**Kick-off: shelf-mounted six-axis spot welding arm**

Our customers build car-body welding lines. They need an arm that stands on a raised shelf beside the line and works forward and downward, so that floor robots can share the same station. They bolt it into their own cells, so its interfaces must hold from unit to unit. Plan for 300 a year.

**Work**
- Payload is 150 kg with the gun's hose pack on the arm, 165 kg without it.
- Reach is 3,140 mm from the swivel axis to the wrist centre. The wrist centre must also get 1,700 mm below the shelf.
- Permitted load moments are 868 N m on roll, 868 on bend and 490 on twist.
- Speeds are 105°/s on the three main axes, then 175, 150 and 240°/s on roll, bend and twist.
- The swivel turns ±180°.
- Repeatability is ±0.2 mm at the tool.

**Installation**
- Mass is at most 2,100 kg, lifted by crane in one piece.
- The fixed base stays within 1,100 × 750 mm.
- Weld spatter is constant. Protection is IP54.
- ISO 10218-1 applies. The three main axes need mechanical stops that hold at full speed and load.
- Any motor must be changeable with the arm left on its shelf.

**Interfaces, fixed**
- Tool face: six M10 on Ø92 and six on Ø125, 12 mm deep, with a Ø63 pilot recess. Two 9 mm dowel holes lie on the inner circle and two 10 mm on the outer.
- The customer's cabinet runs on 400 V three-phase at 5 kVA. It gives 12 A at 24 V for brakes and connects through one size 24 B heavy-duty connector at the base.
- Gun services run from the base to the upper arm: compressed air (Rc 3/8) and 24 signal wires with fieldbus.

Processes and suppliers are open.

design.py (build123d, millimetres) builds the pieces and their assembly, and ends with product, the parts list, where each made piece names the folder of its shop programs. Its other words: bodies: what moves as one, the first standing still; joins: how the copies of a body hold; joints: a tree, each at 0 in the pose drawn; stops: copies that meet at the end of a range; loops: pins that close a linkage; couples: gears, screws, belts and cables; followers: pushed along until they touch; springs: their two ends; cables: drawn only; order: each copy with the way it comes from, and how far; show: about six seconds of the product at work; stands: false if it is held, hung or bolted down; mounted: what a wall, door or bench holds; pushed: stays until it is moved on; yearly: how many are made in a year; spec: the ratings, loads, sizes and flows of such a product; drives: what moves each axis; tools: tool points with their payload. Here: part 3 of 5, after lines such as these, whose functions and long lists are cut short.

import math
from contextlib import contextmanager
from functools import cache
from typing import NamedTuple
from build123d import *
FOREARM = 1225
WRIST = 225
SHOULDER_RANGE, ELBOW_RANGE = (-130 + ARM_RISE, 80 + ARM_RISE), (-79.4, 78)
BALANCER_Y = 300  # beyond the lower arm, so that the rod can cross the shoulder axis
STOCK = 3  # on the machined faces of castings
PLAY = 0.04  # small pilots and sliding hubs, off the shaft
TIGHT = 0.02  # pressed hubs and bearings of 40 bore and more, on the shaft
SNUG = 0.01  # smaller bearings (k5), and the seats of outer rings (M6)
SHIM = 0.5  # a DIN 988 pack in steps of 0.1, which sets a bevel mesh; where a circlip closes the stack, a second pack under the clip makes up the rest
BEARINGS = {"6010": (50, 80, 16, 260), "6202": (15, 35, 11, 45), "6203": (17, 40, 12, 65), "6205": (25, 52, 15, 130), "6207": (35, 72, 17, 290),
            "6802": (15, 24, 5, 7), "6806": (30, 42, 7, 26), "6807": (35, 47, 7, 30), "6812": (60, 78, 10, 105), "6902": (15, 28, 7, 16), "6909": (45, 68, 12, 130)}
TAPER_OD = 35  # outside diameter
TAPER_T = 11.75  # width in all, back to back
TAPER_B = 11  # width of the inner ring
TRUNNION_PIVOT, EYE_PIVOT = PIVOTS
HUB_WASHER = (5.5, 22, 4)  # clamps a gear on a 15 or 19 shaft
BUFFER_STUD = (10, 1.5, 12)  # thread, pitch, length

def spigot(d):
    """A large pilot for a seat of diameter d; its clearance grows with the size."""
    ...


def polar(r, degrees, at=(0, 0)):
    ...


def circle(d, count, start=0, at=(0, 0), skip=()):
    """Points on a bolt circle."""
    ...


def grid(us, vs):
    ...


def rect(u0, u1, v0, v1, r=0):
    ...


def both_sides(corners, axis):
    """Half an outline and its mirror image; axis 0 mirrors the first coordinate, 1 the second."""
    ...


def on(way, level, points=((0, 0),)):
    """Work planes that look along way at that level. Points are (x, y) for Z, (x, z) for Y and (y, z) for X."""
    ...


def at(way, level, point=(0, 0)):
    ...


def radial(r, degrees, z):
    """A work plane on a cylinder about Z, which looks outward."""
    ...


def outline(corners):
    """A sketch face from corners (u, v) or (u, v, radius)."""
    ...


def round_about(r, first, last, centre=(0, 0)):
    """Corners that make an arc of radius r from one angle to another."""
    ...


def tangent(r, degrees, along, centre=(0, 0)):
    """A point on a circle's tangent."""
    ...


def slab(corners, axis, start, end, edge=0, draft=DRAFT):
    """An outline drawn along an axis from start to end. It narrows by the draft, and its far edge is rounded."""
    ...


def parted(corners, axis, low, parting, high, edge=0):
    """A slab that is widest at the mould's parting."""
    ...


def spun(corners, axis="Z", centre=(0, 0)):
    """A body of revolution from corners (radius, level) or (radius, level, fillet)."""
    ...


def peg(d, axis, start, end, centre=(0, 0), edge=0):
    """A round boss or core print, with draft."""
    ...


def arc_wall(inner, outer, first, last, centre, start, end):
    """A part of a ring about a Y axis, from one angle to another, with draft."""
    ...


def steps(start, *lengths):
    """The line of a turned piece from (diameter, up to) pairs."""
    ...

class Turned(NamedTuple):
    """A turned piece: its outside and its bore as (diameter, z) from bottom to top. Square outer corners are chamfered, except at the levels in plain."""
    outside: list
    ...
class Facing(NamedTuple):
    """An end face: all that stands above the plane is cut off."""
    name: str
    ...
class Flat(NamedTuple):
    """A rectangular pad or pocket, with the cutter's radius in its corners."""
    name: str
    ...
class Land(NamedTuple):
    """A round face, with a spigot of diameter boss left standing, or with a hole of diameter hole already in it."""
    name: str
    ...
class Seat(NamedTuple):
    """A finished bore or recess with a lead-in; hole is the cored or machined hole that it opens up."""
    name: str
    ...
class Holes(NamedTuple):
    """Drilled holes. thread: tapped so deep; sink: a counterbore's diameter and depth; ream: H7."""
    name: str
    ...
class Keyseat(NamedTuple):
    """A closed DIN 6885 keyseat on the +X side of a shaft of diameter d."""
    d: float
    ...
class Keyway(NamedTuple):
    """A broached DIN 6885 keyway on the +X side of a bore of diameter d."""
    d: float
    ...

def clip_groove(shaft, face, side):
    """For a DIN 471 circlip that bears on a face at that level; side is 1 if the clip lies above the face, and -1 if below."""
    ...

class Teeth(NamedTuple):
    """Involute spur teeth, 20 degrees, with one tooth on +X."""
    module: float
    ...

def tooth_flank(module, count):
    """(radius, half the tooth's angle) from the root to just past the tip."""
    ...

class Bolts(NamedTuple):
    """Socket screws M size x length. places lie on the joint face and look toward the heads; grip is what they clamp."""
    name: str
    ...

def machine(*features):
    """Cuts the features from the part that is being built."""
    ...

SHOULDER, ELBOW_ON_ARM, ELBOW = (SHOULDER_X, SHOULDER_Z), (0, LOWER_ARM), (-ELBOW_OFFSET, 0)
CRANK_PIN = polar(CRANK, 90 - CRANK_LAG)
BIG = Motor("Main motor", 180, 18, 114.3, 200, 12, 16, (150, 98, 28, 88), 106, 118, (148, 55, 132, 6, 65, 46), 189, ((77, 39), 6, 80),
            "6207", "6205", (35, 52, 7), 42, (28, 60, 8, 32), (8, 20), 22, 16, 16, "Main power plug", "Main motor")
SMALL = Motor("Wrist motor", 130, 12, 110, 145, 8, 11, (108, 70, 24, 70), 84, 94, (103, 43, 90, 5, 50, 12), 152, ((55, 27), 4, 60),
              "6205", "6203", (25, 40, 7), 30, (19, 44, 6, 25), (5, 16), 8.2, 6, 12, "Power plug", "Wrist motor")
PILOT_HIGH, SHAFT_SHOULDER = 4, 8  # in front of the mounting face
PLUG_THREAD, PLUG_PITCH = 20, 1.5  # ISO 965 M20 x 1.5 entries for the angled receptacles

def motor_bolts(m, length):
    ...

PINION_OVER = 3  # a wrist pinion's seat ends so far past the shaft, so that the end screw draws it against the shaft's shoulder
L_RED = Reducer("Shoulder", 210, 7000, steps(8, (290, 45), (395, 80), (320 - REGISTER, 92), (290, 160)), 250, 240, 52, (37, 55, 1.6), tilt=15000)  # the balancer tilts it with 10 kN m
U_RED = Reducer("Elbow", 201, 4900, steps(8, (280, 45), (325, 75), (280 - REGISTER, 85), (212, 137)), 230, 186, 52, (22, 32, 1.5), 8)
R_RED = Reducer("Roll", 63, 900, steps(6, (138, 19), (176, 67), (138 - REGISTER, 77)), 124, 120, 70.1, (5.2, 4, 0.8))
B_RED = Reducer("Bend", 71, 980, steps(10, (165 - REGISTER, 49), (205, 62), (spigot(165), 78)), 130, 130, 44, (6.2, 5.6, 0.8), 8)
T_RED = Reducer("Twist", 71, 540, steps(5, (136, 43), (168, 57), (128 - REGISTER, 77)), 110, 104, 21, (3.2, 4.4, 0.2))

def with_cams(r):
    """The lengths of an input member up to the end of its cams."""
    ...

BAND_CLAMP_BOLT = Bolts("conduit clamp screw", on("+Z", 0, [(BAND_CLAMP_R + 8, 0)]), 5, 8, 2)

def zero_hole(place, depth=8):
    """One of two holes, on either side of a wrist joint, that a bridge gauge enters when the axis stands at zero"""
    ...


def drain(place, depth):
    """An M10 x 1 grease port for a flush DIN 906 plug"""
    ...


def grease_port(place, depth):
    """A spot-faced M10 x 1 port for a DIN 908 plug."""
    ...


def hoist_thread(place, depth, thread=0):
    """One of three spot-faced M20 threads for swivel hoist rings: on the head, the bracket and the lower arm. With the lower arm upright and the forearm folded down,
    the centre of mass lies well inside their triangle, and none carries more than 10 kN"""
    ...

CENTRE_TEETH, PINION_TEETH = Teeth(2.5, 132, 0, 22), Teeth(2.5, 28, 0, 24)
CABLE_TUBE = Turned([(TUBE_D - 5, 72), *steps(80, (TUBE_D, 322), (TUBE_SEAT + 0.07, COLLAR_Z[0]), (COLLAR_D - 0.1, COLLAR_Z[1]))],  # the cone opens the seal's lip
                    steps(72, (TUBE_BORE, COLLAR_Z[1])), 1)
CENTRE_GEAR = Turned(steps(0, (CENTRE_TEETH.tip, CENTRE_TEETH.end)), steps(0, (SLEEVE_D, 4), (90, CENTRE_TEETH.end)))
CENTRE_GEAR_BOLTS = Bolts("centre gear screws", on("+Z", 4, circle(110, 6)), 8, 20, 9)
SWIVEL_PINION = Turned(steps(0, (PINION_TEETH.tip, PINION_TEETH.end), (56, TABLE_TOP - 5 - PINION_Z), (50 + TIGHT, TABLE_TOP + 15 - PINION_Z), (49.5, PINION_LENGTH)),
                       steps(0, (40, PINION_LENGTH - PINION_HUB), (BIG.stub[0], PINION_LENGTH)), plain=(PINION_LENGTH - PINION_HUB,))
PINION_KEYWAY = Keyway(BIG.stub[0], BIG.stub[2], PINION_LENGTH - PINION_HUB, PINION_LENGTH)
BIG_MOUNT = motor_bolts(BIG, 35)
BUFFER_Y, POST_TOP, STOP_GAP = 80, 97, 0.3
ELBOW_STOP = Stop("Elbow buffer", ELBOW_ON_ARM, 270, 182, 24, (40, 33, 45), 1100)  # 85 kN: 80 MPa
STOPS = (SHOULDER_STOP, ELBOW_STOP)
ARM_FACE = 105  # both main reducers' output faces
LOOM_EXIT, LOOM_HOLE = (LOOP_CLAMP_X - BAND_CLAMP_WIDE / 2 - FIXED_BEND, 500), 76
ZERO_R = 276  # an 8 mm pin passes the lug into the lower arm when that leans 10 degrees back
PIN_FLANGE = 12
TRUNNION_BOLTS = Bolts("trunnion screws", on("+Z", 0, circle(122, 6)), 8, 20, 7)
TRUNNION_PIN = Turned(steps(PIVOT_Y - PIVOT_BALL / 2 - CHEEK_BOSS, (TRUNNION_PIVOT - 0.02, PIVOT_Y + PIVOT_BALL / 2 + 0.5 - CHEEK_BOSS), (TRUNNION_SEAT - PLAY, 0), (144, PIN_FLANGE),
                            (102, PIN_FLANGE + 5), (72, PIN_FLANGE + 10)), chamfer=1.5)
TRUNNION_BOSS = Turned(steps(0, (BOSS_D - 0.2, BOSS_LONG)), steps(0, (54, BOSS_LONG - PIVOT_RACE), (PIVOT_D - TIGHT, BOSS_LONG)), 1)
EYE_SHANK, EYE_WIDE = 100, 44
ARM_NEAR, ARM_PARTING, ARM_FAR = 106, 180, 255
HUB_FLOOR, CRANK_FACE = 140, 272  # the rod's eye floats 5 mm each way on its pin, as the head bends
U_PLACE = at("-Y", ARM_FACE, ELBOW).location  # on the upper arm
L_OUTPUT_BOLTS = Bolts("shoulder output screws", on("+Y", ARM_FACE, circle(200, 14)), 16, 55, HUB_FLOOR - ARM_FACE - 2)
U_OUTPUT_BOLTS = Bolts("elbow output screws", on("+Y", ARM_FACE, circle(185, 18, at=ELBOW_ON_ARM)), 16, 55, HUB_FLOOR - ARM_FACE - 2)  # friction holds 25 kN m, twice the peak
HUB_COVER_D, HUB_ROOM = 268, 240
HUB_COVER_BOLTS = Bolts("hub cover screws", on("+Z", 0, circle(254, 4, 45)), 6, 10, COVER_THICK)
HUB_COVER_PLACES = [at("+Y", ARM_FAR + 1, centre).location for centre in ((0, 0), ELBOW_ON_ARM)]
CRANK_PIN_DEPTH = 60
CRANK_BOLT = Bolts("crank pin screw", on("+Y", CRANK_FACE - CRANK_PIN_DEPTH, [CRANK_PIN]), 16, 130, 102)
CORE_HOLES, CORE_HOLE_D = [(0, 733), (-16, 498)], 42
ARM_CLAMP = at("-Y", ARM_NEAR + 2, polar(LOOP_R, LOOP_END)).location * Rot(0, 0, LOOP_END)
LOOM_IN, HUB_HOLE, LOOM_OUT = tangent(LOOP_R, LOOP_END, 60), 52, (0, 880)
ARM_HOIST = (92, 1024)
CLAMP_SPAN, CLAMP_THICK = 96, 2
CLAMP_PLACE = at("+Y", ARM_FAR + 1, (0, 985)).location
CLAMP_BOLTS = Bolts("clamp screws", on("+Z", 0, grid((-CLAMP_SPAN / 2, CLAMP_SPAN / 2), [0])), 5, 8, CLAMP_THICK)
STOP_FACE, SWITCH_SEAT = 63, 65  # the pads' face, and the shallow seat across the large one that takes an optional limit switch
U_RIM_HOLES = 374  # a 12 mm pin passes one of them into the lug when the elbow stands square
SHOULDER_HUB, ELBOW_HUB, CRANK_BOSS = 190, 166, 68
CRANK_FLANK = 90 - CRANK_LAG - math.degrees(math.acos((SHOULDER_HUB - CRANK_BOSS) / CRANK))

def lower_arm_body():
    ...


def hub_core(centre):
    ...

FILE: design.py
@cache
def lower_arm_core():
    """The hollow that carries the loom, and those of the shoulder's hub and the crank."""
    hub, crank = SHOULDER_HUB - 22, CRANK_BOSS - 22
    with BuildPart() as core:
        add(slab([(-205, 240), (*tangent(hub, 196, -165), 100), *round_about(hub, 196, 360 + CRANK_FLANK), *round_about(crank, CRANK_FLANK, 90, CRANK_PIN),
                  (*tangent(crank, 90, 155, CRANK_PIN), 10), (34, 240)], "Y", HUB_FLOOR + 4, ARM_FAR - 20, draft=0))
        add(peg(96, "Y", ARM_FAR, CRANK_FACE - CRANK_PIN_DEPTH - 44, CRANK_PIN, 8), mode=Mode.SUBTRACT)  # boss for the crank pin
        add(hub_core((0, 0)))
        add(slab([(40, 160, 20), (56, 252, 300), (107, 814, 600), (107, 1010, 20), (-108, 1010, 20), (-109, 809, 400), (-213, 257, 200), (-213, 160, 30)], "Y", ARM_NEAR + 16, ARM_FAR - 16, 8, 0))
        add(slab(rect(-76, 80, 788, 936, 40), "Y", ARM_NEAR, ARM_NEAR + 42, 12, 8), mode=Mode.SUBTRACT)
        add([peg(CORE_HOLE_D + 1, "Y", ARM_NEAR + 20, ARM_NEAR - 45, p) for p in CORE_HOLES])
        add([peg(HUB_HOLE + 1, "Y", HUB_FLOOR + 8, ARM_NEAR - 45, LOOM_IN), peg(LOOM_HOLE, "Y", ARM_FAR - 20, ARM_FAR + 45, LOOM_OUT)])
    return core.part


def crank_core():
    floor = CRANK_FACE - CRANK_PIN_DEPTH + STOCK
    return spun([(0, floor), (21, floor, 4), (22, CRANK_FACE + STOCK), (21, CRANK_FACE + 60), (0, CRANK_FACE + 60)], "Y", CRANK_PIN)


LOWER_ARM_CUTS = [*(cut for r, centre in ((L_RED, (0, 0)), (U_RED, ELBOW_ON_ARM)) for cut in (
                      Land("hub rim", at("-Y", ARM_FACE - 5, centre), r.nose + 36, hole=r.nose - 10), Seat("reducer seat", at("-Y", ARM_FACE - 5, centre), r.nose, 5))),
                  Facing("stop pads", at("-Y", STOP_FACE)),
                  Flat("switch seat", at("-Y", SWITCH_SEAT, (-54, 305)), 60, 140), Holes("switch holes", on("-Y", SWITCH_SEAT, grid((-69, -37), (305, 327))), 6, 14, 10, 1),
                  Holes("pad hole", on("-Y", STOP_FACE, [(-148, 241)]), 8, 20, 14, 1.25), Holes("large pad hole", on("-Y", STOP_FACE, [(-194, 214)]), 12, 24, 18, 1.75),
                  *(Holes("buffer hole", [seat], BUFFER_STUD[0], 19, 15, BUFFER_STUD[1]) for stop in STOPS for seat in stop.seats),
                  Land("conduit clamp seat", Plane(ARM_CLAMP * Pos(13, 0, 0)), 52), BAND_CLAMP_BOLT.moved(ARM_CLAMP).tapped(),
                  Holes("shoulder zeroing hole", on("-Y", SWITCH_SEAT, [polar(ZERO_R, 100)]), 8, 12, ream=True),
                  Holes("elbow zeroing hole", on("-Y", STOP_FACE, [polar(U_RIM_HOLES / 2, 270, ELBOW_ON_ARM)]), 12, 9, ream=True),
                  Holes("pocket holes", on("-Y", ARM_NEAR + 8, [(-22, 856), (20, 856)]), 6, 14, 10, 1),
                  Holes("plug holes", on("-Y", ARM_NEAR, CORE_HOLES), 45, 17),
                  Facing("crank boss", at("+Y", CRANK_FACE)), Seat("crank pin bore", at("+Y", CRANK_FACE, CRANK_PIN), EYE_PIVOT, CRANK_PIN_DEPTH, 40),
                  CRANK_BOLT.tapped(),
                  *(cut for place in HUB_COVER_PLACES for cut in (Land("cover face", Plane(place), HUB_COVER_D + 10, hole=HUB_ROOM - 8), HUB_COVER_BOLTS.moved(place).tapped())),
                  Land("hoist ring seat", at("+Y", ARM_FAR + 1, ARM_HOIST), 54), hoist_thread(at("+Y", ARM_FAR + 1, ARM_HOIST), 42, 34),
                  Flat("clamp pad", Plane(CLAMP_PLACE), 136, 40), CLAMP_BOLTS.moved(CLAMP_PLACE).tapped(),
                  L_OUTPUT_BOLTS.clear(3), U_OUTPUT_BOLTS.clear(3)]


def make_lower_arm():
    with BuildPart() as arm:
        add(lower_arm_body())
        add([lower_arm_core(), hub_core(ELBOW_ON_ARM), crank_core()], mode=Mode.SUBTRACT)
        machine(*LOWER_ARM_CUTS)
    return arm.part


def make_hole_plug():
    with BuildPart() as plug:
        add(spun([(20, -10), (22, -10), (22.8, -8), (22.8, 0), (23.5, 0), (23, 1), (0, 1), (0, -2), (20, -2)]))
    return plug.part


PIN_HEAD_Y = BALANCER_Y + EYE_WIDE / 2 + 1
PIN_SHANK = PIN_HEAD_Y - CRANK_FACE + CRANK_PIN_DEPTH
CRANK_PIN_SHAPE = Turned(steps(0, (EYE_PIVOT - 0.02, PIN_SHANK), (72, PIN_SHANK + 10)), steps(0, (17.5, CRANK_BOLT.grip), (26, PIN_SHANK + 10)), 1, (CRANK_BOLT.grip,))
CLAMP_LENGTH, CLAMP_WIDE, CLAMP_GAP, CLAMP_HIGH, CLAMP_BEND = 116, 22, 56, 17, 2
LOOM = [(13, 18.5), (10, 6.5), (9, -3.5), (10, -13.5)]  # the four lines to the upper arm: diameter, and place across the flat bundle


def make_cable_clamp():
    """A hat section that holds the loom."""
    t, r, half, end = CLAMP_THICK, CLAMP_BEND, CLAMP_GAP / 2, CLAMP_LENGTH / 2
    with BuildPart() as clamp:
        add(slab([*both_sides([(half, CLAMP_HIGH, r), (half, 0, r + t), (end, 0), (end, t), (half + t, t, r), (half + t, CLAMP_HIGH + t, r + t)], 0)], "Y", -CLAMP_WIDE / 2, CLAMP_WIDE / 2, draft=0))
        machine(CLAMP_BOLTS.clear())
    return clamp.part


def make_clamp_liner():
    """Split rubber round the loom, with a rim on each side of the clamp. It is 19.5 high when free, and drawn as squeezed"""
    half, waist, end = CLAMP_GAP / 2, CLAMP_WIDE / 2 + 0.1, CLAMP_WIDE / 2 + 3
    with BuildPart() as liner:
        add(slab(rect(-half, half, 0, CLAMP_HIGH, CLAMP_BEND), "Y", -waist, waist, draft=0))
        add([slab(rect(-half - 4, half + 4, 0, CLAMP_HIGH + 5, 3), "Y", side * waist, side * end, draft=0) for side in (-1, 1)])
        machine(*(Holes("line", on("+Y", end, [(-lane, CLAMP_HIGH / 2)]), d, 2 * end) for d, lane in LOOM))
    return liner.part


# ================================================================ upper arm; z runs along the forearm
CASING_PARTING, U_RIM_R, U_RIM_Y, U_MOTOR_Y, U_FLOOR, CASING_NEAR = 42, 200, (30, 55), -64, -36, -132
PLATE_S, CASING_S = (185, 205), (205, 340)
U_MOTOR_PLACE = at("-Y", U_MOTOR_Y, ELBOW).location * Rot(0, 0, 180)
U_CASE_BOLTS = Bolts("elbow case screws", on("-Z", U_RED.case[3][1], circle(303, 16, 11.25)), 12, 50, 30)
SPUR_COUNT, SPUR_MODULE = 100, 2  # the teeth of a wheel and its pinion together
PINION_COUNTS = {"Twist": 43, "Bend": 32, "Roll": 32}  # the long twist train runs fast and light, and its reducer makes up the ratio
MOTOR_ANGLES = {"Roll": 232, "Bend": -43, "Twist": 43}
MOTOR_AT = {axis: polar(SPUR_MODULE * SPUR_COUNT / 2, a) for axis, a in MOTOR_ANGLES.items()}
MOTOR_PLACES = {axis: at("-Z", PLATE_S[0], MOTOR_AT[axis]).location * Rot(0, 0, turn) for axis, turn in (("Roll", 90), ("Bend", 90), ("Twist", -90))}
SMALL_MOUNT = motor_bolts(SMALL, 25)

PLATE_BOLTS = Bolts("motor plate screws", on("-Z", PLATE_S[1], [(120, 0), (5, -116), (-4, 102), (-100, 12), (-62, 72)]), 10, 25, 9)
PLATE_DOWELS = [(-96, 38), (-32, 90)]
FOREARM_BOLTS = Bolts("forearm screws", on("-Z", CASING_S[1], circle(114, 12, 15)), 10, 50, 30)
FOREARM_PIN = at("+Z", CASING_S[1], (64, 0))  # the spigot centres the forearm, and a diamond pin clocks it
GEAR_ROOF, ROOF_BORE = 314, 75
SCREW_FACE = Land("forearm screw face", at("-Z", CASING_S[1] - FOREARM_BOLTS.grip), 133, hole=ROOF_BORE, high=STOCK)  # a raised ring under the roof, back-faced through its bore
OUTBOARD, OUTBOARD_S = "6807", 317  # the bearing on the far end of the roll and the bend pinion
OUTBOARD_PLACES = on("+Z", CASING_S[1], [MOTOR_AT[axis] for axis in ("Roll", "Bend")])
SEALING_CAP = (BEARINGS[OUTBOARD][1] + TIGHT, 7)  # closes its bore
ARM_PORTS = on("-Y", CASING_NEAR + 1, [(-154, 256), (-193, 226), (-231, 196)])
JUNCTION_AT, JUNCTION_HIGH = (-128, -50), 70
JUNCTION_BOLTS = Bolts("junction box screws", on("-Y", U_MOTOR_Y, [(JUNCTION_AT[0] - 14, JUNCTION_AT[1] + d) for d in (-30, 30)]), 6, 80, JUNCTION_HIGH)
NIPPLES = on("+X", 131, [(-30, 268), (-30, 306)])
U_PORTS = on("-Y", U_MOTOR_Y + 11, grid([ELBOW[0]], (-105, 105)))  # grease outlet and inlet
CASING_DRAIN = at("+Y", 125.5, (60, 290))
TOOL_PADS = [*grid((-44, 66), (263, 299)), (-76, 222)]
BLANKING_SCREWS = Bolts("blanking screws", on("+Z", CASING_S[1], [(110, 30), (-92, -20)]), 10, 25, 0)  # keep the threads for a hose pack's bracket clean
ELBOW_POSTS = [(166, 199.5, 50, ELBOW_STOP.meets(-1, ELBOW_RANGE[0] - 90)), (166, 199.5, ELBOW_STOP.meets(1, ELBOW_RANGE[1] - 90), 322)]  # the buffers meet them
LOOM_PLACE = Pos(ELBOW[0], U_RIM_Y[1], 0) * Rot(0, 15, 0)  # x runs out from the elbow axis
LOOM_BRACKET_BOLTS = Bolts("loom bracket screws", on("+Y", 0, grid([176], (-24, 24))), 6, 16, 5)
ROLL_BEARING_S = CASING_S[1] - 4 - BEARINGS["6010"][2]


@cache
def casing_body():
    side = [(133, CASING_S[0] - STOCK - 1), (128, CASING_S[1] + STOCK + 1), (-104, CASING_S[1] + STOCK + 1), (-128, 316, 20), (-128, CASING_S[0] - STOCK - 1)]
    tray = [(-104, 338, 10), (-201, 274, 30), (-382, 146, 10), (-358, 124, 12), (-258, 130, 20), (-179, 200, 15), (-140, 208, 20), (-104, 208, 10)]
    with BuildPart() as gearbox:
        add(parted(side, "Y", CASING_NEAR, CASING_PARTING, 132))
        add(slab([(133, CASING_PARTING), (130, 131, 58), (-10, 119, 40), (-126, 58, 30), (-130, CASING_PARTING), (-130, -140), (-100, -140), (-100, CASING_NEAR + 0.5), (128, CASING_NEAR + 0.5, 62)],
                 "Z", 190, 360, draft=0), mode=Mode.INTERSECT)
    with BuildPart() as casing:
        add(parted(tray, "Y", CASING_NEAR - STOCK + 1, CASING_PARTING, U_RIM_Y[1] - 1, 5))
        add(parted([(-120, 320), (-330, 150), (-250, 60), (-141, 100), (-141, 210), (-120, 210)], "Y", 2, CASING_PARTING, U_RIM_Y[1] - 2))
        add(gearbox.part)
        add(slab([(125, 252), (137, 256, 4), (136, 338, 4), (125, 338)], "Y", CASING_PARTING, -52, 3))  # pad for the grease nipples
        add(slab([(125, 252), (137, 256, 4), (136, 338, 4), (125, 338)], "Y", CASING_PARTING, CASING_PARTING + 8, 3))
        add(parted([(-150, 290), (-194, 310, 4), (-212, 284, 4), (-190, 262)], "Y", 5, CASING_PARTING, 52, 2))  # stop lug
        add([slab(rect(u - 10, u + 10, s - 12, s + 12, 4), "Y", CASING_NEAR + 12, CASING_NEAR - 2) for u, s in TOOL_PADS])
        add(spun([(0, U_RIM_Y[1]), (U_RIM_R - 0.3, U_RIM_Y[1], 3), (U_RIM_R, CASING_PARTING), (U_RIM_R - 0.3, U_RIM_Y[0], 3), (174, U_RIM_Y[0], 3), (171, -6, 12), (126.5, -8, 6), (125, U_MOTOR_Y + 10, 12),
                  (0, U_MOTOR_Y + 10)], "Y", ELBOW))
        add([arc_wall(*post, ELBOW, CASING_PARTING, POST_TOP) for post in ELBOW_POSTS])
        add(parted([polar(r, a, ELBOW) for r, a in ((190, -80), (213, -80), (215, -71), (215.5, -62), (215, -53), (213, -44), (190, -44))], "Y", U_RIM_Y[0] + 3, CASING_PARTING, U_RIM_Y[1] - 3))  # limit cam
        add(slab(rect(ELBOW[0] - 93, ELBOW[0] + 93, -93, 93, 18), "Y", 0, U_MOTOR_Y - STOCK))
        add(slab(rect(-170, -128, -94, -6, 8), "Y", 0, U_MOTOR_Y - STOCK))  # pad for the junction box
    return casing.part


@cache
def gear_room():
    with BuildPart() as core:
        with BuildSketch(Plane.XY.offset(CASING_S[0] - 30)):
            Circle(76)
            with Locations(*MOTOR_AT.values()):
                Circle(40)
        extrude(amount=GEAR_ROOF - CASING_S[0] + 30)
        ring, face = SCREW_FACE.d / 2 - 1, SCREW_FACE.place.origin.Z
        add(spun([(0, face - 2), (ring, face - 2), (ring, face + 1), (ring + 3, GEAR_ROOF), (0, GEAR_ROOF)]), mode=Mode.SUBTRACT)
        add([spun([(0, GEAR_ROOF), (26, GEAR_ROOF), (21, OUTBOARD_S), (0, OUTBOARD_S)], "Z", tuple(p.origin)[:2]) for p in OUTBOARD_PLACES])  # lead-ins for the pinions' bearings
        add(spun([(0, 300), (35, 300), (35, 380), (0, 384)]))
        add(spun([(0, CASING_S[0] - 30), (49, CASING_S[0] - 30), (49, 238), (38, 249), (0, 249)], "Z", MOTOR_AT["Twist"]))
    return core.part


def casing_tray():
    """The open tray in which the motor leads lie."""
    return slab([(-130, 300, 10), (-192, 260, 20), (-338, 156, 6), (-300, 100), (-130, 100)], "Y", CASING_NEAR + 14, -9, draft=0) - peg(254, "Y", 0, U_MOTOR_Y + 11, ELBOW)


def elbow_core():
    return spun([(0, -112), (51, -112), (52, U_FLOOR, 4), (112, U_FLOOR, 6), (113, 17), (136, 17), (136.5, 33), (163, 33), (165, 95), (0, 95)], "Y", ELBOW)


CASING_CUTS = [Land("reducer face", at("+Y", ARM_FACE - U_RED.case[3][1], ELBOW), 326, hole=265), Seat("reducer pilot", at("+Y", ARM_FACE - U_RED.case[3][1], ELBOW), 280, 12, 265),
               U_CASE_BOLTS.moved(U_PLACE).tapped(),
               Holes("stop block holes", on("+Y", U_RIM_Y[1], circle(U_RIM_HOLES, 24, 0, ELBOW, skip=[*range(2, 10), 12, 19, 20, 21])), 13.5, U_RIM_Y[1] - U_RIM_Y[0]),
               Holes("zeroing hole", on("+Y", U_RIM_Y[1], [polar(U_RIM_HOLES / 2, 180, ELBOW)]), 12, U_RIM_Y[1] - U_RIM_Y[0], ream=True),
               Holes("holes under the post", on("-Y", U_RIM_Y[0], [polar(U_RIM_HOLES / 2, a, ELBOW) for a in (285, 300, 315)]), 13.5, U_RIM_Y[1] - U_RIM_Y[0]),
               LOOM_BRACKET_BOLTS.moved(LOOM_PLACE).tapped(),
               Flat("motor face", at("-Y", U_MOTOR_Y, (-227, 0)), 256, 206), Seat("motor pilot", at("-Y", U_MOTOR_Y, ELBOW), BIG.pilot, U_FLOOR - U_MOTOR_Y, 96),
               BIG_MOUNT.moved(U_MOTOR_PLACE).tapped(), JUNCTION_BOLTS.tapped(), *(grease_port(port, 18) for port in U_PORTS), drain(CASING_DRAIN, 24),
               Holes("user ports", [p.offset(4) for p in ARM_PORTS], PLUG_THREAD, 18, 18, PLUG_PITCH, (36, 4)),
               Holes("tool pad holes", on("-Y", CASING_NEAR - 2, [*TOOL_PADS, *grid([-131], (225, 248))]), 6, 12, 8, 1),
               Facing("forearm face", at("+Z", CASING_S[1])), Seat("bearing seat", at("+Z", CASING_S[1]), 80 - SNUG, CASING_S[1] - ROLL_BEARING_S, 66),
               Seat("roof bore", at("+Z", ROLL_BEARING_S), ROOF_BORE, ROLL_BEARING_S - SCREW_FACE.place.origin.Z + STOCK, 66, 0), SCREW_FACE,
               *(Seat("pinion bearing bore", place, SEALING_CAP[0], CASING_S[1] - GEAR_ROOF) for place in OUTBOARD_PLACES),
               FOREARM_BOLTS.clear(), Holes("forearm pin", [FOREARM_PIN], 8, 11, ream=True), BLANKING_SCREWS.tapped(),
               Flat("motor plate face", at("-Z", CASING_S[0], (10, 0)), 288, 300, 5), PLATE_BOLTS.tapped(), Holes("plate dowels", on("-Z", CASING_S[0], PLATE_DOWELS), 8, 14, ream=True),
               Flat("nipple pad", at("+X", 131, (-30, 288)), 40, 76, 8), Holes("grease nipples", NIPPLES, 10, 65, 10, 1)]


def make_elbow_casing():
    with BuildPart() as casing:
        add(casing_body())
        add([gear_room(), casing_tray(), elbow_core()], mode=Mode.SUBTRACT)
        machine(*CASING_CUTS)
    return casing.part


LOOM_FOOT, LOOM_HIGH, LOOM_WIDE, LOOM_BEND = 167, 170, 116, 6
LOOM_CLAMP_PLACE = Plane((U_RIM_R, LOOM_HIGH - 18, 0), x_dir=(0, 0, 1), z_dir=(1, 0, 0)).location
LOOM_BRACKET_CUTS = [LOOM_BRACKET_BOLTS.clear(), CLAMP_BOLTS.moved(LOOM_CLAMP_PLACE).tapped(LOOM_BRACKET_BOLTS.grip)]


def make_loom_bracket():
    """Carries the loom past the elbow's hub"""
    t, r = LOOM_BRACKET_BOLTS.grip, LOOM_BEND
    with BuildPart() as bracket:
        add(slab([(LOOM_FOOT, 0), (U_RIM_R, 0, r + t), (U_RIM_R, LOOM_HIGH), (U_RIM_R - t, LOOM_HIGH), (U_RIM_R - t, t, r), (LOOM_FOOT, t)], "Z", -LOOM_WIDE / 2, LOOM_WIDE / 2, draft=0))
        machine(*LOOM_BRACKET_CUTS)
    return bracket.part


MOTOR_PLATE = [(144, -137, 12), (144, 137, 12), (0, 137, 20), (-124, 64, 30), (-129, -146, 12), (4, -146, 12)]
MOTOR_PLATE_CUTS = [*(cut for axis, place in MOTOR_PLACES.items() for cut in (
                        Seat("motor pilot", Plane(place), SMALL.pilot, 5), Seat("pinion hole", Plane(place).offset(-5), SPUR_MODULE * PINION_COUNTS[axis] + 8, 15, lead=0),
                        SMALL_MOUNT.moved(place).tapped(20))),
                    PLATE_BOLTS.clear(11), Holes("dowels", on("-Z", PLATE_S[0], PLATE_DOWELS), 8, 20, ream=True)]


def make_motor_plate():
    with BuildPart() as plate:
        add(slab(MOTOR_PLATE, "Z", *PLATE_S, draft=0))
        machine(*MOTOR_PLATE_CUTS)
    return plate.part


def make_junction_box():
    u, s = JUNCTION_AT
    with BuildPart() as box:
        add(slab(rect(u - 28, u + 20, s - 42, s + 42, 5), "Y", U_MOTOR_Y, U_MOTOR_Y - JUNCTION_HIGH, draft=0))
        machine(JUNCTION_BOLTS.clear())
    return box.part


def make_grease_nipple(shank):
    with BuildPart() as nipple:
        add(spun([(0, -shank), (5, -shank), (5, 0), (5.4, 0), (5.4, 20), (2.4, 22), (2.4, 25), (3.3, 27.5), (2.2, 31), (0, 31)]))
        with BuildSketch():
            RegularPolygon(7, 6, major_radius=False)
        extrude(amount=8)
    return nipple.part


# Three shafts, one inside the other, each with a spur wheel at the elbow
R_FACE = FOREARM - 203  # the roll reducer's output face
R_PLACE = at("-Z", R_FACE).location
# The bend pinion has a long quill, which runs in two bearings and carries the twist pinion in two more. Levels count from the wrist centre toward the elbow
QUILL_D, QUILL_BEARINGS, QUILL_SEAT = 45, (58, 118), (104, 136)
QUILL_END = QUILL_BEARINGS[1] + BEARINGS["6909"][2]
QUILL_CLIP = QUILL_END + SHIM
TWIST_BEARINGS = {"6202": 37.5, "6902": 90}
BEND_MITRE_SEAT = (FOREARM - QUILL_SEAT[1], FOREARM - QUILL_SEAT[0])
TRAIN_D, TRAIN_KEY = 15, (5, 20)  # every shaft of the twist train, and its keys


class WristDrive(NamedTuple):
    """One wrist axis at the elbow: the wheel's seat on its shaft, its teeth, and its key."""
    d: float
    seat: tuple
    teeth: float
    hub: tuple  # round the keyway, and where it bears on the inner ring
    key: tuple
    pinion_count: int

    @property
    def ratio(self):
        return self.wheel_teeth.count / self.pinion_count

    @property
    def wheel_teeth(self):
        return Teeth(SPUR_MODULE, SPUR_COUNT - self.pinion_count, self.teeth, self.teeth + 14)

    @property
    def wheel(self):
        return Turned(steps(self.seat[0], (self.wheel_teeth.tip, self.wheel_teeth.end), (self.hub[0], self.seat[1] - 1), (self.hub[1], self.seat[1])), steps(self.seat[0], (self.d, self.seat[1])))

    @property
    def keyway(self):
        return Keyway(self.d, self.key[0], *self.seat)

    @property
    def keyseat(self):
        return Keyseat(self.d, *self.key, sum(self.seat) / 2 + (2 if self.d > 20 else 1))

    @property
    def groove(self):
        return clip_groove(self.d, self.seat[0], -1)

    @property
    def pinion_teeth(self):
        return Teeth(SPUR_MODULE, self.pinion_count, self.teeth - 1, self.teeth + 15)

    @property
    def outboard(self):
        """Its teeth lie past the motor shaft's end, so the pinion runs on into a bearing in the casing's roof."""
        return self.pinion_teeth.end > PINION_SEAT[1]

    @property
    def pinion(self):
        teeth, (journal, _, width, _) = self.pinion_teeth, BEARINGS[OUTBOARD]
        stem, hollow = ([(40, OUTBOARD_S), (journal + SNUG, OUTBOARD_S + width + 1)], [(PINION_HOLLOW, OUTBOARD_S + width + 1)]) if self.outboard else ([], [])
        return Turned(steps(PINION_SEAT[0], (40, teeth.start), (teeth.tip, teeth.end), *stem), steps(PINION_SEAT[0], (SMALL.stub[0], PINION_SEAT[1]), *hollow),
                      0.5 if self.outboard else 0.3, PINION_SEAT[1:] * self.outboard)


PINION_SEAT, PINION_HOLLOW = (PLATE_S[0] + SHAFT_SHOULDER, PLATE_S[0] + SMALL.stub[1] + PINION_OVER), 26
WRIST_PINION_KEYWAY = Keyway(SMALL.stub[0], SMALL.stub[2], *PINION_SEAT)
WRIST_DRIVES = {"Twist": WristDrive(TRAIN_D, (217, 243), 217, (30, 19), TRAIN_KEY, PINION_COUNTS["Twist"]), "Bend": WristDrive(30, (248, 276), 248, (48, 35), (8, 20), PINION_COUNTS["Bend"]),
                "Roll": WristDrive(50, (283, ROLL_BEARING_S), 283, (65, 58), (8, 25), PINION_COUNTS["Roll"])}
# The twist and bend shafts are located at the wrist. At the elbow their bearings' outer rings float, as the aluminium forearm grows
TWIST_BEARING_S, BEND_BEARING_S, FLOAT = 243, 276, 2
TWIST_MITRE_BACK, TWIST_MITRE_KEY, TRAIN_TIP = TWIST_BEARINGS["6202"] - SHIM, 26.5, 12.5
TWIST_ROD, BEND_BORE = 17, 20
STEADY_BUSH, STEADY_S = (TWIST_ROD + 0.08, BEND_BORE - 0.1, 20), 680  # halves the twist shaft's span, and lifts its whirl to 10,000 rpm
TWIST_SHAFT = Turned(steps(WRIST_DRIVES["Twist"].seat[0] + 1, (TRAIN_D - PLAY, TWIST_BEARING_S), (TRAIN_D + SNUG, TWIST_BEARING_S + 5),
                           (TWIST_ROD, FOREARM - TWIST_BEARINGS["6902"] - BEARINGS["6902"][2]), (TRAIN_D + SNUG, FOREARM - TRAIN_TIP)), chamfer=0.4)
TWIST_KEYSEATS = [WRIST_DRIVES["Twist"].keyseat, Keyseat(TRAIN_D, *TRAIN_KEY, FOREARM - TWIST_MITRE_KEY)]
TWIST_WHEEL_SCREW = Bolts("wheel screw", on("-Z", TWIST_SHAFT.outside[0][1]), 5, 16, HUB_WASHER[2] + 1)
PINION_SPACER = Turned(steps(TWIST_BEARINGS["6202"] + BEARINGS["6202"][2], (19, TWIST_BEARINGS["6902"])),
                       steps(TWIST_BEARINGS["6202"] + BEARINGS["6202"][2], (TRAIN_D + 0.25, TWIST_BEARINGS["6902"])), 0.3)
QUILL_SPACER = Turned(steps(QUILL_BEARINGS[0] + BEARINGS["6909"][2], (51, QUILL_BEARINGS[1])), steps(QUILL_BEARINGS[0] + BEARINGS["6909"][2], (QUILL_D + 0.2, QUILL_BEARINGS[1])), 0.3)
BEND_SHAFT = Turned(steps(TWIST_BEARING_S, (30 - PLAY, BEND_BEARING_S), (30 + SNUG, BEND_BEARING_S + 7), (32, BEND_MITRE_SEAT[0]), (30 + TIGHT, BEND_MITRE_SEAT[1])),
                    steps(TWIST_BEARING_S, (24 + TIGHT, TWIST_BEARING_S + 5 + FLOAT), (BEND_BORE, BEND_MITRE_SEAT[1])), 0.4)
BEND_KEYSEATS = [WRIST_DRIVES["Bend"].keyseat, Keyseat(30, 6, 20, sum(BEND_MITRE_SEAT) / 2)]
ROLL_TIP = R_FACE - 30
ROLL_SEAL, ROLL_SEAL_S = (52, 72, 8), 925  # closes the roll reducer's grease room toward the forearm
ROLL_SHAFT = Turned(steps(BEND_BEARING_S, (50 + TIGHT, ROLL_BEARING_S + 16), (54, ROLL_SEAL_S - 20), (ROLL_SEAL[0], R_FACE - R_RED.length - 1), (50 - PLAY, ROLL_TIP)),
                    steps(BEND_BEARING_S, (42 + TIGHT, BEND_BEARING_S + 7 + FLOAT), (38, ROLL_TIP)), 0.4)
ROLL_KEYSEATS = [WRIST_DRIVES["Roll"].keyseat, Keyseat(50, 8, 32, ROLL_TIP - 22)]

# ---------------------------------------------------------------- forearm
FOREARM_END = R_FACE - R_RED.case[3][1]
R_CASE_BOLTS = Bolts("roll case screws", on("-Z", R_RED.case[3][1], circle(157, 12, 15)), 8, 65, 48)
R_OUTPUT_BOLTS = Bolts("roll output screws", on("+Z", 0, circle(98, 12)), 10, 80, 66)
R_INLET, R_OUTLET = radial(88, 90, ROLL_SEAL_S + 10), radial(88, -120, 40)  # in the forearm, and in the reducer's case


@cache
def forearm_body():
    start, end = CASING_S[1], FOREARM_END
    with BuildPart() as forearm:
        add(spun([(0, start - 4 - STOCK), (76, start - 4 - STOCK), (75, 505, 60), (64, 540, 60), (63, 888, 8), (88, 898, 6), (88, end + STOCK), (0, end + STOCK)]))
        add(parted([(50, start + 6), (92, start + 8, 6), (92, 458, 8), (50, 470)], "Y", -26, 0, 26, 4))  # pads for a hose pack
        add(parted([(50, 482), (77, 486, 6), (76, 516, 8), (50, 540)], "Y", -20, 0, 20, 4))
        add([slab(rect(-28, 28, 856, 876, 6), "Y", 0, side * 67, 2) for side in (-1, 1)])
    return forearm.part


def forearm_core():
    return spun([(0, 285), (32, 290), (32, 374, 6), (60, 386, 10), (60, 505, 40), (51, 540, 40), (51, 896, 10), (33, 906, 3), (33, ROLL_SEAL_S), (60, ROLL_SEAL_S, 4), (60, 1000), (0, 1005)])


FOREARM_CUTS = [Facing("spigot end", at("-Z", CASING_S[1] - 4)), Land("root face and spigot", at("-Z", CASING_S[1]), 170, spigot(80), high=4), FOREARM_BOLTS.tapped(),
                Holes("pin", [FOREARM_PIN.reverse()], 8, 11, ream=True),
                Facing("reducer face", at("+Z", FOREARM_END)), Seat("reducer pilot", at("+Z", FOREARM_END), 138, 12, 112), R_CASE_BOLTS.moved(R_PLACE).tapped(),
                Seat("seal bore", at("+Z", ROLL_SEAL_S), ROLL_SEAL[1], ROLL_SEAL[2] + 1, 62), drain(R_INLET, 29), zero_hole(radial(88, 0, 925)),
                Holes("hose pack holes", on("+X", 92, grid([0], (370, 435))), 8, 18, 12, 1.25),
                *(Holes("clip holes", on(way, side * 67, grid((-13, 13), [866])), 6, 12, 8, 1) for way, side in (("+Y", 1), ("-Y", -1)))]


def make_forearm():
    with BuildPart() as forearm:
        add(forearm_body())
        add(forearm_core(), mode=Mode.SUBTRACT)
        machine(*FOREARM_CUTS)
    return forearm.part


# ================================================================ wrist; the origin is the wrist centre
B_FACE, T_FACE, SLEEVE_FACE = 56, WRIST - 20, -40
B_PLACE, T_PLACE = at("+Y", B_FACE).location, at("-Z", T_FACE).location
B_OUTPUT_BOLTS = Bolts("bend output screws", on("+Z", 0, circle(100, 10)), 10, 70, 55)
B_COVER_BOLTS = Bolts("bend case screws", on("+Z", B_RED.case[1][1], circle(186, 12, 15)), 8, 40, 25)
T_CASE_BOLTS = Bolts("twist case screws", on("-Z", T_RED.case[3][1], circle(152, 12, 15)), 6, 25, 14)
FLANGE_BOLTS = Bolts("tool flange screws", on("+Z", T_FACE, [polar(46, a) for a in (20, 40, 140, 160, 200, 220, 320, 340)]), 8, 25, 11)
SLEEVE_BOLTS = Bolts("sleeve screws", on("-Y", SLEEVE_FACE, circle(52, 6)), 4, 35, 24)
SLEEVE_SPIGOT = 45
FLANGE_PIN = at("+Z", T_FACE, (0, 36))  # the reducer's nose centres the tool flange, and a diamond pin clocks it
WRIST_BASE_DRAIN, HOUSING_DRAIN = at("+X", 50), at("+X", 84, (0, 117))
# Between the roll reducer and the bend pinion's bearing; it takes the bevel gears' thrust
THRUST_TUBE = Turned(steps(R_FACE - FOREARM, (77.8, R_FACE - FOREARM + 3.9), (67.8, -QUILL_END - 0.05)), steps(R_FACE - FOREARM, (60, -QUILL_END - 0.05)), 0.7)


@cache
def wrist_base_body():
    rear = R_FACE - FOREARM - 4 - STOCK
    with BuildPart() as base:
        add(spun([(0, rear), (69.5, rear), (69, -172, 5), (45, -160, 14), (44, 0), (0, 0)]))
        add(spun([(0, SLEEVE_FACE - STOCK - 3), (33, SLEEVE_FACE - STOCK - 3), (50, -28, 12), (50, 12, 20), (75, 46, 6), (75, B_FACE + 4 + STOCK), (0, B_FACE + 4 + STOCK)], "Y"))
        loft([at("+Z", z).location * outline([(0, far), (-half, far - 3, r), (-half * 0.6, near, r), (half * 0.6, near, r), (half, far - 3, r)])
              for z, half, near, far, r in ((-150, 26, 8, 34, 5), (-105, 47, 0, 52, 10), (-30, 66, 22, 58, 8))], ruled=True)  # web from the neck to the flange
        add(parted(rect(-51, -30, -151, -135, 3), "X", -26, 0, 26, 2))  # pad for a cable clip
        add(slab(rect(-11, 11, -180, -162, 4), "X", 44, 74.5, 2))  # lug for the roll's zero mark
    return base.part


def wrist_base_core():
    with BuildPart() as core:
        add(spun([(0, -255), (35.5, -250), (35.5, -QUILL_END - 8), (30.5, -QUILL_END - 3), (30.5, -54), (34.5, -51), (35, 0), (0, 0)]))
        add(spun([(0, -85), (19.5, -80), (19.5, -28, 4), (38, -22, 10), (38, 34, 6), (35, 44), (35, 100), (0, 105)], "Y"))
    return core.part


WRIST_BASE_CUTS = [Facing("reducer rim", at("-Z", R_FACE - FOREARM - 4)), Seat("reducer seat", at("-Z", R_FACE - FOREARM - 4), R_RED.nose, 4, 66),
                   Seat("tube recess", at("-Z", R_FACE - FOREARM), 78, 4, 66), drain(WRIST_BASE_DRAIN, 14),
                   Seat("bearing seat", at("-Z", -QUILL_END - 8), 68 + TIGHT, QUILL_END + 8 - QUILL_BEARINGS[0], 60, 0), Seat("throat", at("-Z", -QUILL_BEARINGS[0]), 64, 7, 60, 0),
                   zero_hole(radial(69.5, 0, -190)), zero_hole(at("+X", 75, (B_FACE - 4, 0))), R_OUTPUT_BOLTS.moved(Pos(0, 0, -FOREARM) * R_PLACE).tapped(),
                   Land("bend rim", at("+Y", B_FACE + 4), 156, hole=120), Seat("bend reducer seat", at("+Y", B_FACE + 4), B_RED.nose, 4, 66), B_OUTPUT_BOLTS.moved(B_PLACE).tapped(),
                   Land("sleeve face", at("-Y", SLEEVE_FACE), 96, high=8), Seat("sleeve bore", at("-Y", SLEEVE_FACE), SLEEVE_SPIGOT, 18, 36), SLEEVE_BOLTS.tapped()]


def make_wrist_base():
    with BuildPart() as base:
        add(wrist_base_body())
        add(wrist_base_core(), mode=Mode.SUBTRACT)
        machine(*WRIST_BASE_CUTS)
    return base.part


# The swinging housing: a fork with the bend reducer on one side and the gear tray on the other
TRAY_IN, TRAY_FLOOR, TRAY_RIM = -47, -62, -105
WRIST_SEAL, WRIST_SEAL_Y = (65, 75, 8), -43  # outside the support bearing
RING_IN, RING_OUT, T_SEAT = 68, B_FACE + B_RED.case[1][1], T_FACE - T_RED.case[3][1]
TRAY = both_sides([(44, -87, 14), (86, -36, 30), (85, 42, 40), (58, 138, 14)], 0)
TRAY_ROOM = both_sides([(28, -64, 12), (60, -22, 20), (60, 82, 10), (30, 82), (30, 126.5, 10)], 0)
GEAR_COVER_BOLTS = Bolts("gear cover screws", on("-Y", TRAY_RIM, [(s * u, v) for s in (-1, 1) for u, v in ((58, -53), (74, 40), (48, 116))]), 6, 20, 10)
APEX = 138  # where the inclined shaft's axis meets the bend axis and the twist axis
ANGLE_BACK = 65.5  # from there to the back of an angular gear
INCLINE = Pos(0, -APEX / 2, APEX / 2) * Rot(-45, 0, 0)
CARRIER_BOLTS = Bolts("carrier screws", on("-Y", TRAY_FLOOR, grid((-42, 42), (53, 71))), 5, 20, 12)
CARRIER_DOWELS = on("-Y", TRAY_FLOOR, grid((-42, 42), [62]))
COVER_TOP = -140
GEAR_COVER_PORT = at("-Y", COVER_TOP, (0, 58))


@cache
def wrist_housing_body():
    with BuildPart() as housing:
        add(slab(TRAY, "Y", TRAY_IN, TRAY_RIM - STOCK))
        add(peg(86, "Y", TRAY_IN - 1, WRIST_SEAL_Y))
        add(spun([(0, 61), (9, 61, 3), (84, 106, 10), (84, T_SEAT + STOCK), (0, T_SEAT + STOCK)]))
        add(slab([(TRAY_IN - 5, 41), (-20, 73), (0, 100), (0, 136), (TRAY_IN - 5, 136)], "X", -37, 37, draft=0))  # bridge under the inclined shaft
        add(peg(216, "Y", RING_IN, RING_OUT + STOCK))
        add(slab([(-92, 50), (92, 50), (58, 142, 14), (-58, 142, 14)], "Y", RING_IN + 0.5, RING_OUT - 6, 6))
        add(slab([(-56, 100), (56, 100), (54, 141, 10), (-54, 141, 10)], "Y", 30, RING_IN + 2))
    return housing.part


@cache
def wrist_housing_core():
    with BuildPart() as core:
        add(spun([(0, 67.5), (9, 67.5, 2), (61, 106, 8), (61, 185), (0, 190)]))
        add(slab(TRAY_ROOM, "Y", TRAY_FLOOR - STOCK, TRAY_RIM - 30, draft=0))
        add(slab([(TRAY_FLOOR - 5, 43), (TRAY_FLOOR, 43), (-22, 83), (-10, 110), (-22, 126.5), (TRAY_FLOOR - 5, 126.5)], "X", -29, 29, draft=0))
        add(peg(68, "Y", TRAY_FLOOR - 6, TRAY_IN + 6))
    return core.part


def bend_ring_core():
    return peg(160, "Y", RING_IN - 4, RING_OUT + 35)


WRIST_HOUSING_CUTS = [Facing("cover face", at("-Y", TRAY_RIM)), Flat("tray floor", at("-Y", TRAY_FLOOR, (0, 30)), 118, 102, 4), Land("bearing face", at("-Y", TRAY_FLOOR), 96, hole=60, high=4),
                      Seat("bearing seat", at("-Y", TRAY_FLOOR), 78 - SNUG, 11, 62, 0.5), Seat("seal bore", at("-Y", TRAY_FLOOR + 11), WRIST_SEAL[1], WRIST_SEAL[2] + 1, 62, 0),
                      drain(HOUSING_DRAIN, 25), GEAR_COVER_BOLTS.tapped(), CARRIER_BOLTS.tapped(), Holes("carrier dowels", CARRIER_DOWELS, 5, 9, ream=True),
                      zero_hole(at("+X", 108, (86, 0))), zero_hole(radial(84, 30, 138)),
                      Facing("bend reducer face", at("+Y", RING_OUT)), Seat("bend reducer bore", at("+Y", RING_OUT), 165, RING_OUT - RING_IN + 1, 152), B_COVER_BOLTS.moved(B_PLACE).tapped(),
                      Facing("twist reducer face", at("+Z", T_SEAT)), Seat("twist reducer bore", at("+Z", T_SEAT), 128, 22, 116), T_CASE_BOLTS.moved(T_PLACE).tapped()]


def make_wrist_housing():
    with BuildPart() as housing:
        add(wrist_housing_body())
        add([wrist_housing_core(), bend_ring_core()], mode=Mode.SUBTRACT)
        machine(*WRIST_HOUSING_CUTS)
    return housing.part


@cache
def gear_cover_body():
    with BuildPart() as cover:
        add(slab(both_sides([(43, -85.5, 14), (84.5, -35.5, 30), (83.5, 41.5, 40), (57, 130, 14)], 0), "Y", TRAY_RIM + STOCK, COVER_TOP, 5))
        add(slab([(COVER_TOP - 1, -10), (COVER_TOP + 13, -90), (COVER_TOP - 5, -90)], "X", -100, 100, draft=0), mode=Mode.SUBTRACT)  # upper facet
        add(slab([(COVER_TOP - 1, 112), (COVER_TOP + 12, 134), (COVER_TOP - 5, 134)], "X", -100, 100, draft=0), mode=Mode.SUBTRACT)
        add([peg(23, "Y", COVER_TOP - 1, TRAY_RIM - GEAR_COVER_BOLTS.grip - 2, (1.07 * p.origin.X, 1.03 * p.origin.Z), 2) for p in GEAR_COVER_BOLTS.places], mode=Mode.SUBTRACT)  # scallops for the screws
        add(slab(rect(-27, 27, 20, 46, 5), "Y", COVER_TOP - 1, COVER_TOP + 1.5, 0, 10), mode=Mode.SUBTRACT)  # field for the grease label
    return cover.part


GEAR_COVER_ROOM = both_sides([(32, -60, 10), (44, -40, 8), (72, -26, 10), (72, 16, 10), (60, 28, 6), (60, 56, 6), (67, 68, 8), (58, 98, 8), (32, 102, 6), (30, 118, 7)], 0)


def gear_cover_room():
    return slab(GEAR_COVER_ROOM, "Y", TRAY_RIM + STOCK, COVER_TOP + 11, 4, 3)


GEAR_COVER_CUTS = [Facing("joint face", at("+Y", TRAY_RIM)), GEAR_COVER_BOLTS.clear(3), grease_port(GEAR_COVER_PORT.offset(-3), 9),
                   Holes("clip holes", on("-Y", COVER_TOP, grid((-37, 37), [88])), 4, 7.5, 5, 0.7)]


def make_gear_cover():
    with BuildPart() as cover:
        add(gear_cover_body())
        add(gear_cover_room(), mode=Mode.SUBTRACT)
        machine(*GEAR_COVER_CUTS)
    return cover.part


BEND_COVER_Z, BEND_COVER_TOP = B_RED.case[3][1], 92
BEND_COVER_PORT = at("+Z", BEND_COVER_TOP - 1)


def bend_cover_body():
    z = BEND_COVER_Z
    return spun([(0, z - STOCK), (103, z - STOCK), (102.6, z + 14, 2), (85, z + 14, 1), (84, z + 24, 5), (50, BEND_COVER_TOP, 20), (16, BEND_COVER_TOP), (15, BEND_COVER_TOP + 2), (0, BEND_COVER_TOP + 2)])


def bend_cover_core():
    z = BEND_COVER_Z
    return spun([(0, z - 25), (79.5, z - 25), (80, z - STOCK), (79, z + 18, 3), (50, BEND_COVER_TOP - 8, 10), (0, BEND_COVER_TOP - 8)])


BEND_COVER_CUTS = [Facing("joint face", at("-Z", BEND_COVER_Z)), Seat("pilot", at("-Z", BEND_COVER_Z), 165, 16.5, 150), Facing("plug face", BEND_COVER_PORT.offset(1)),
                   B_COVER_BOLTS.clear(3, 13), Holes("grease port", [BEND_COVER_PORT.offset(1)], 10, 8, 8, 1)]


def make_bend_cover():
    with BuildPart() as cover:
        add(bend_cover_body())
        add(bend_cover_core(), mode=Mode.SUBTRACT)
        machine(*BEND_COVER_CUTS)
    return cover.part


# Tool flange: six M10 on 92 and six on 125, 12 deep; two 9 H7 and two 10 H7 dowel holes, 8 deep; 63 H7 pilot
TOOL_FLANGE = Turned(steps(T_FACE - 3, (150, WRIST)), steps(T_FACE - 3, (T_RED.nose, T_FACE), (30, WRIST - 6), (63, WRIST)), 1)
TOOL_FLANGE_CUTS = [Holes("tool screws", on("+Z", WRIST, circle(92, 6) + circle(125, 6)), 10, 16, 12, 1.5), Holes("inner dowels", on("+Z", WRIST, circle(92, 2, 90)), 9, 8, ream=True),
                    Holes("outer dowels", on("+Z", WRIST, circle(125, 2, 90)), 10, 8, ream=True), FLANGE_BOLTS.clear(9),
                    Holes("reducer pin", [FLANGE_PIN.reverse()], 8, 11, ream=True), zero_hole(radial(75, 30, T_FACE + 7))]

# The sleeve carries the housing's support bearing outside and the cross shaft inside; z = 0 is its shoulder
SLEEVE_PLACE = at("-Y", SLEEVE_FACE).location
CROSS_CUPS = (TWIST_MITRE_BACK + SHIM + TAPER_T, APEX - ANGLE_BACK - SHIM - TAPER_T)  # two taper roller bearings, back to back
BEARING_SLEEVE = Turned(steps(-6, (SLEEVE_SPIGOT - PLAY, 0), (WRIST_SEAL[0], 11), (60 + TIGHT, SLEEVE_BOLTS.grip), (43, 31)),
                        steps(-6, (TAPER_OD - SNUG, CROSS_CUPS[0] + SLEEVE_FACE), (29, CROSS_CUPS[1] + SLEEVE_FACE), (TAPER_OD - SNUG, 31)))
BEARING_SLEEVE_CUTS = [SLEEVE_BOLTS.moved(SLEEVE_PLACE.inverse()).clear()]


class Mitre(NamedTuple):
    """A straight bevel gear from a gear maker, bored and keyed to order. The origin is the apex, z runs to the back, and a tooth and the keyway lie on +X."""
    name: str
    module: float
    count: int
    cone: float
    face: float
    bore: float
    key: float
    hub: list  # (diameter, up to)
    seats: tuple = ()  # (diameter, up to) in front of the keyed bore

    @property
    def front(self):
        """Where its flat front lies."""
        cone, reach = math.radians(self.cone), self.module * self.count / 2 / math.sin(math.radians(self.cone))
        return (1 - self.face / reach) * (reach * math.cos(cone) + 1.6 * self.module * math.sin(cone))


BEND_MITRE = Mitre("Bend mitre gear", 2, 30, 45, 10, 28 - TIGHT, 6, [(46, 55), (40, 72)])
BEND_QUILL = BEND_MITRE._replace(name="Bend mitre pinion", bore=30, hub=[(52, QUILL_BEARINGS[0] - SHIM), (QUILL_D + TIGHT, QUILL_SEAT[1])],
                                 seats=((BEARINGS["6202"][1] - SNUG, TWIST_BEARINGS["6202"] + BEARINGS["6202"][2]), (BEARINGS["6902"][1] + TIGHT, QUILL_SEAT[0])))
TWIST_MITRE = Mitre("Twist mitre gear", 2.5, 16, 45, 9, TRAIN_D, TRAIN_KEY[0], [(26, TWIST_MITRE_BACK - 1), (21, TWIST_MITRE_BACK)])
ANGLE_MITRE = Mitre("Angular mitre gear", 2, 22, 22.5, 12, TRAIN_D, TRAIN_KEY[0], [(26, ANGLE_BACK - 1), (21, ANGLE_BACK)])
TWIST_GROOVE = clip_groove(TRAIN_D, FOREARM - TWIST_MITRE.front + SHIM, 1)

def make_mitre_gear(g, *features):
    cone, pitch = math.radians(g.cone), g.module * g.count / 2
    heel, virtual = pitch / math.tan(cone), g.count / math.cos(cone)
    toe = 1 - g.face * math.sin(cone) / pitch

    def back_cone(high, scale=1):
        return (pitch + high * math.cos(cone)) * scale, (heel - high * math.sin(cone)) * scale

    flank = [(r - g.module * virtual / 2, (180 / virtual - a + 0.12) / math.cos(cone)) for r, a in tooth_flank(g.module, virtual)]
    flank[-1] = (flank[-1][0] + 0.3, flank[-1][1] + 0.4)
    rim = [(high, -a) for high, a in flank] + [(high, a) for high, a in reversed(flank)]
    normal = Vector(math.sin(cone), 0, math.cos(cone))
    rays = [Vector(*polar(back_cone(high)[0], a), back_cone(high)[1]) for high, a in rim]
    sections = [Wire.make_polygon([ray * (scale * pitch / math.sin(cone) / ray.dot(normal)) for ray in rays]) for scale in (toe - 0.05, 1.05)]
    gap = Solid.make_loft(sections, ruled=True)
    root = back_cone(-2 * g.module)
    bore = steps(g.front, *g.seats, (g.bore, g.hub[-1][1]))
    with BuildPart() as gear:
        add(spun([back_cone(-1.6 * g.module, toe), back_cone(g.module, toe), back_cone(g.module), root,
                  *((d / 2, z) for d, z in steps(root[1], *g.hub) + bore[::-1])]))
        add([gap.rotate(Axis.Z, (k + 0.5) * 360 / g.count) for k in range(g.count)], mode=Mode.SUBTRACT, clean=False)
        machine(Keyway(g.bore, g.key, *(z for _, z in bore[-2:])), *features)
    return gear.part


COLLAR, SHAFT_HEAD, CONE_BACK = 19, 2.5, TAPER_T - TAPER_B
STACK_OVER = 0.8  # the last gear stands past the shaft's end by more than bearings and shims can differ
ANGLE_KEY = (ANGLE_MITRE.front + ANGLE_BACK) / 2


class BevelShaft(NamedTuple):
    """A bevel gear at each end, and two taper roller bearings back to back between them; z runs from the first gear's apex.
    The head and an end screw clamp gears, shims, cones and spacer as one stack. The spacer is ground to its own pair of bearings, for 0 to 0.02 of preload."""
    name: str
    first: Mitre
    first_key: float
    span: float  # from apex to apex
    last_fit: float

    @property
    def cups(self):
        return self.first.hub[-1][1] + SHIM + TAPER_T, self.span - ANGLE_BACK - SHIM - TAPER_T

    @property
    def end(self):
        return self.span - ANGLE_MITRE.front - STACK_OVER

    @property
    def shape(self):
        last = [(TRAIN_D + SNUG, self.cups[1] + TAPER_T)] * (self.last_fit != SNUG) + [(TRAIN_D + self.last_fit, self.end)]
        return Turned(steps(self.first.front - SHAFT_HEAD, (COLLAR, self.first.front), *last), chamfer=0.4)

    @property
    def keyseats(self):
        return [Keyseat(TRAIN_D, *TRAIN_KEY, middle) for middle in (self.first_key, self.span - ANGLE_KEY - STACK_OVER)]

    @property
    def screw(self):
        return Bolts("end screw", on("+Z", self.end), 5, 16, HUB_WASHER[2] + STACK_OVER)

    @property
    def spacer_name(self):
        return self.name.replace("shaft", "spacer")

    @property
    def spacer(self):
        start, end = self.cups[0] - CONE_BACK, self.cups[1] + CONE_BACK
        return Turned(steps(start, (COLLAR, end)), steps(start, (TRAIN_D + 0.25, end)), 0.3)


# The cross shaft lies on the bend axis, z outward from the wrist centre; the inclined shaft is centred in its carrier
INCLINE_HALF = APEX / math.sqrt(2)
CROSS_SHAFT = BevelShaft("Cross shaft", TWIST_MITRE, TWIST_MITRE_KEY, APEX, -PLAY)
INCLINED_SHAFT = BevelShaft("Inclined shaft", ANGLE_MITRE, ANGLE_KEY, 2 * INCLINE_HALF, SNUG)
INCLINED_CUP = INCLINED_SHAFT.cups[1] - INCLINE_HALF
CARRIER_BLOCK, CARRIER_HALF, CARRIER_REACH = rect(-22, 22, -21, 21), 30, 50
CARRIER_EAR = [(p.Y, p.Z) for p in ((INCLINE.inverse() * Pos(0, y, z)).position for y, z in ((TRAY_FLOOR, 47), (TRAY_FLOOR, 77), (TRAY_FLOOR - 12, 77), (TRAY_FLOOR - 12, 47)))]
CARRIER_CUTS = [*(Seat("bearing seat", at(way, side * CARRIER_HALF), TAPER_OD - SNUG, CARRIER_HALF - INCLINED_CUP, lead=0.5) for way, side in (("+Z", 1), ("-Z", -1))),
                Holes("shaft hole", on("+Z", CARRIER_HALF), 25, 2 * CARRIER_HALF), CARRIER_BOLTS.moved(INCLINE.inverse()).clear(),
                Holes("dowels", [Plane(INCLINE.inverse() * p.offset(CARRIER_BOLTS.grip).location) for p in CARRIER_DOWELS], 5, CARRIER_BOLTS.grip, ream=True)]


def make_shaft_carrier():
    with BuildPart() as carrier:
        add(slab(CARRIER_BLOCK, "Z", -CARRIER_HALF, CARRIER_HALF, draft=0))
        add(slab(CARRIER_EAR, "X", -CARRIER_REACH, CARRIER_REACH, draft=0))
        machine(*CARRIER_CUTS)
    return carrier.part


# The reducers' input members
MAIN_INPUT = Turned(steps(-125, (50, -8)), steps(-125, (13.5, -62), (BIG.stub[0], -8)))  # on the motor's shaft
MAIN_INPUT_KEYWAY = Keyway(BIG.stub[0], BIG.stub[2], -62, -8)
ROLL_INPUT = Turned(steps(20, *with_cams(R_RED), (R_RED.bore - 0.1, R_RED.length)), steps(20, (50, R_RED.length)), 1)
BEND_INPUT = Turned(steps(-24, (28, 72 - B_FACE), *with_cams(B_RED), (B_RED.bore - 0.1, B_RED.length - 1)))
BEND_INPUT_KEYSEAT = Keyseat(28, 6, 20, 0, TIGHT)
TWIST_SHOULDER, TWIST_CLIP = T_FACE - APEX + ANGLE_MITRE.front - SHIM, T_FACE - APEX + ANGLE_BACK + SHIM
TWIST_INPUT = Turned(steps(12, *with_cams(T_RED), (T_RED.bore - 0.1, TWIST_SHOULDER), (TRAIN_D + SNUG, TWIST_CLIP + 2.6)))
TWIST_INPUT_GROOVE = clip_groove(TRAIN_D, TWIST_CLIP, 1)
TWIST_INPUT_KEYSEAT = Keyseat(TRAIN_D, *TRAIN_KEY, T_FACE - APEX + ANGLE_KEY, TIGHT)


# ================================================================ turned and flat pieces
def make_cable_tube():
    """Guards the loom where it twists in the swivel"""
    with BuildPart() as piece:
        revolve(CABLE_TUBE.section(), Axis.Z)
    return piece.part


def make_centre_gear():
    with BuildPart() as piece:
        revolve(CENTRE_GEAR.section(), Axis.Z)
        machine(CENTRE_TEETH, CENTRE_GEAR_BOLTS.clear(9))
    return piece.part


def make_swivel_pinion():
    with BuildPart() as piece:
        revolve(SWIVEL_PINION.section(), Axis.Z)
        machine(PINION_TEETH, PINION_KEYWAY)
    return piece.part


def make_trunnion_pin():
    with BuildPart() as piece:
        revolve(TRUNNION_PIN.section(), Axis.Z)
        machine(TRUNNION_BOLTS.clear(PIN_FLANGE - TRUNNION_BOLTS.grip))
    return piece.part


def make_trunnion_boss():
    with BuildPart() as piece:
        revolve(TRUNNION_BOSS.section(), Axis.Z)
    return piece.part
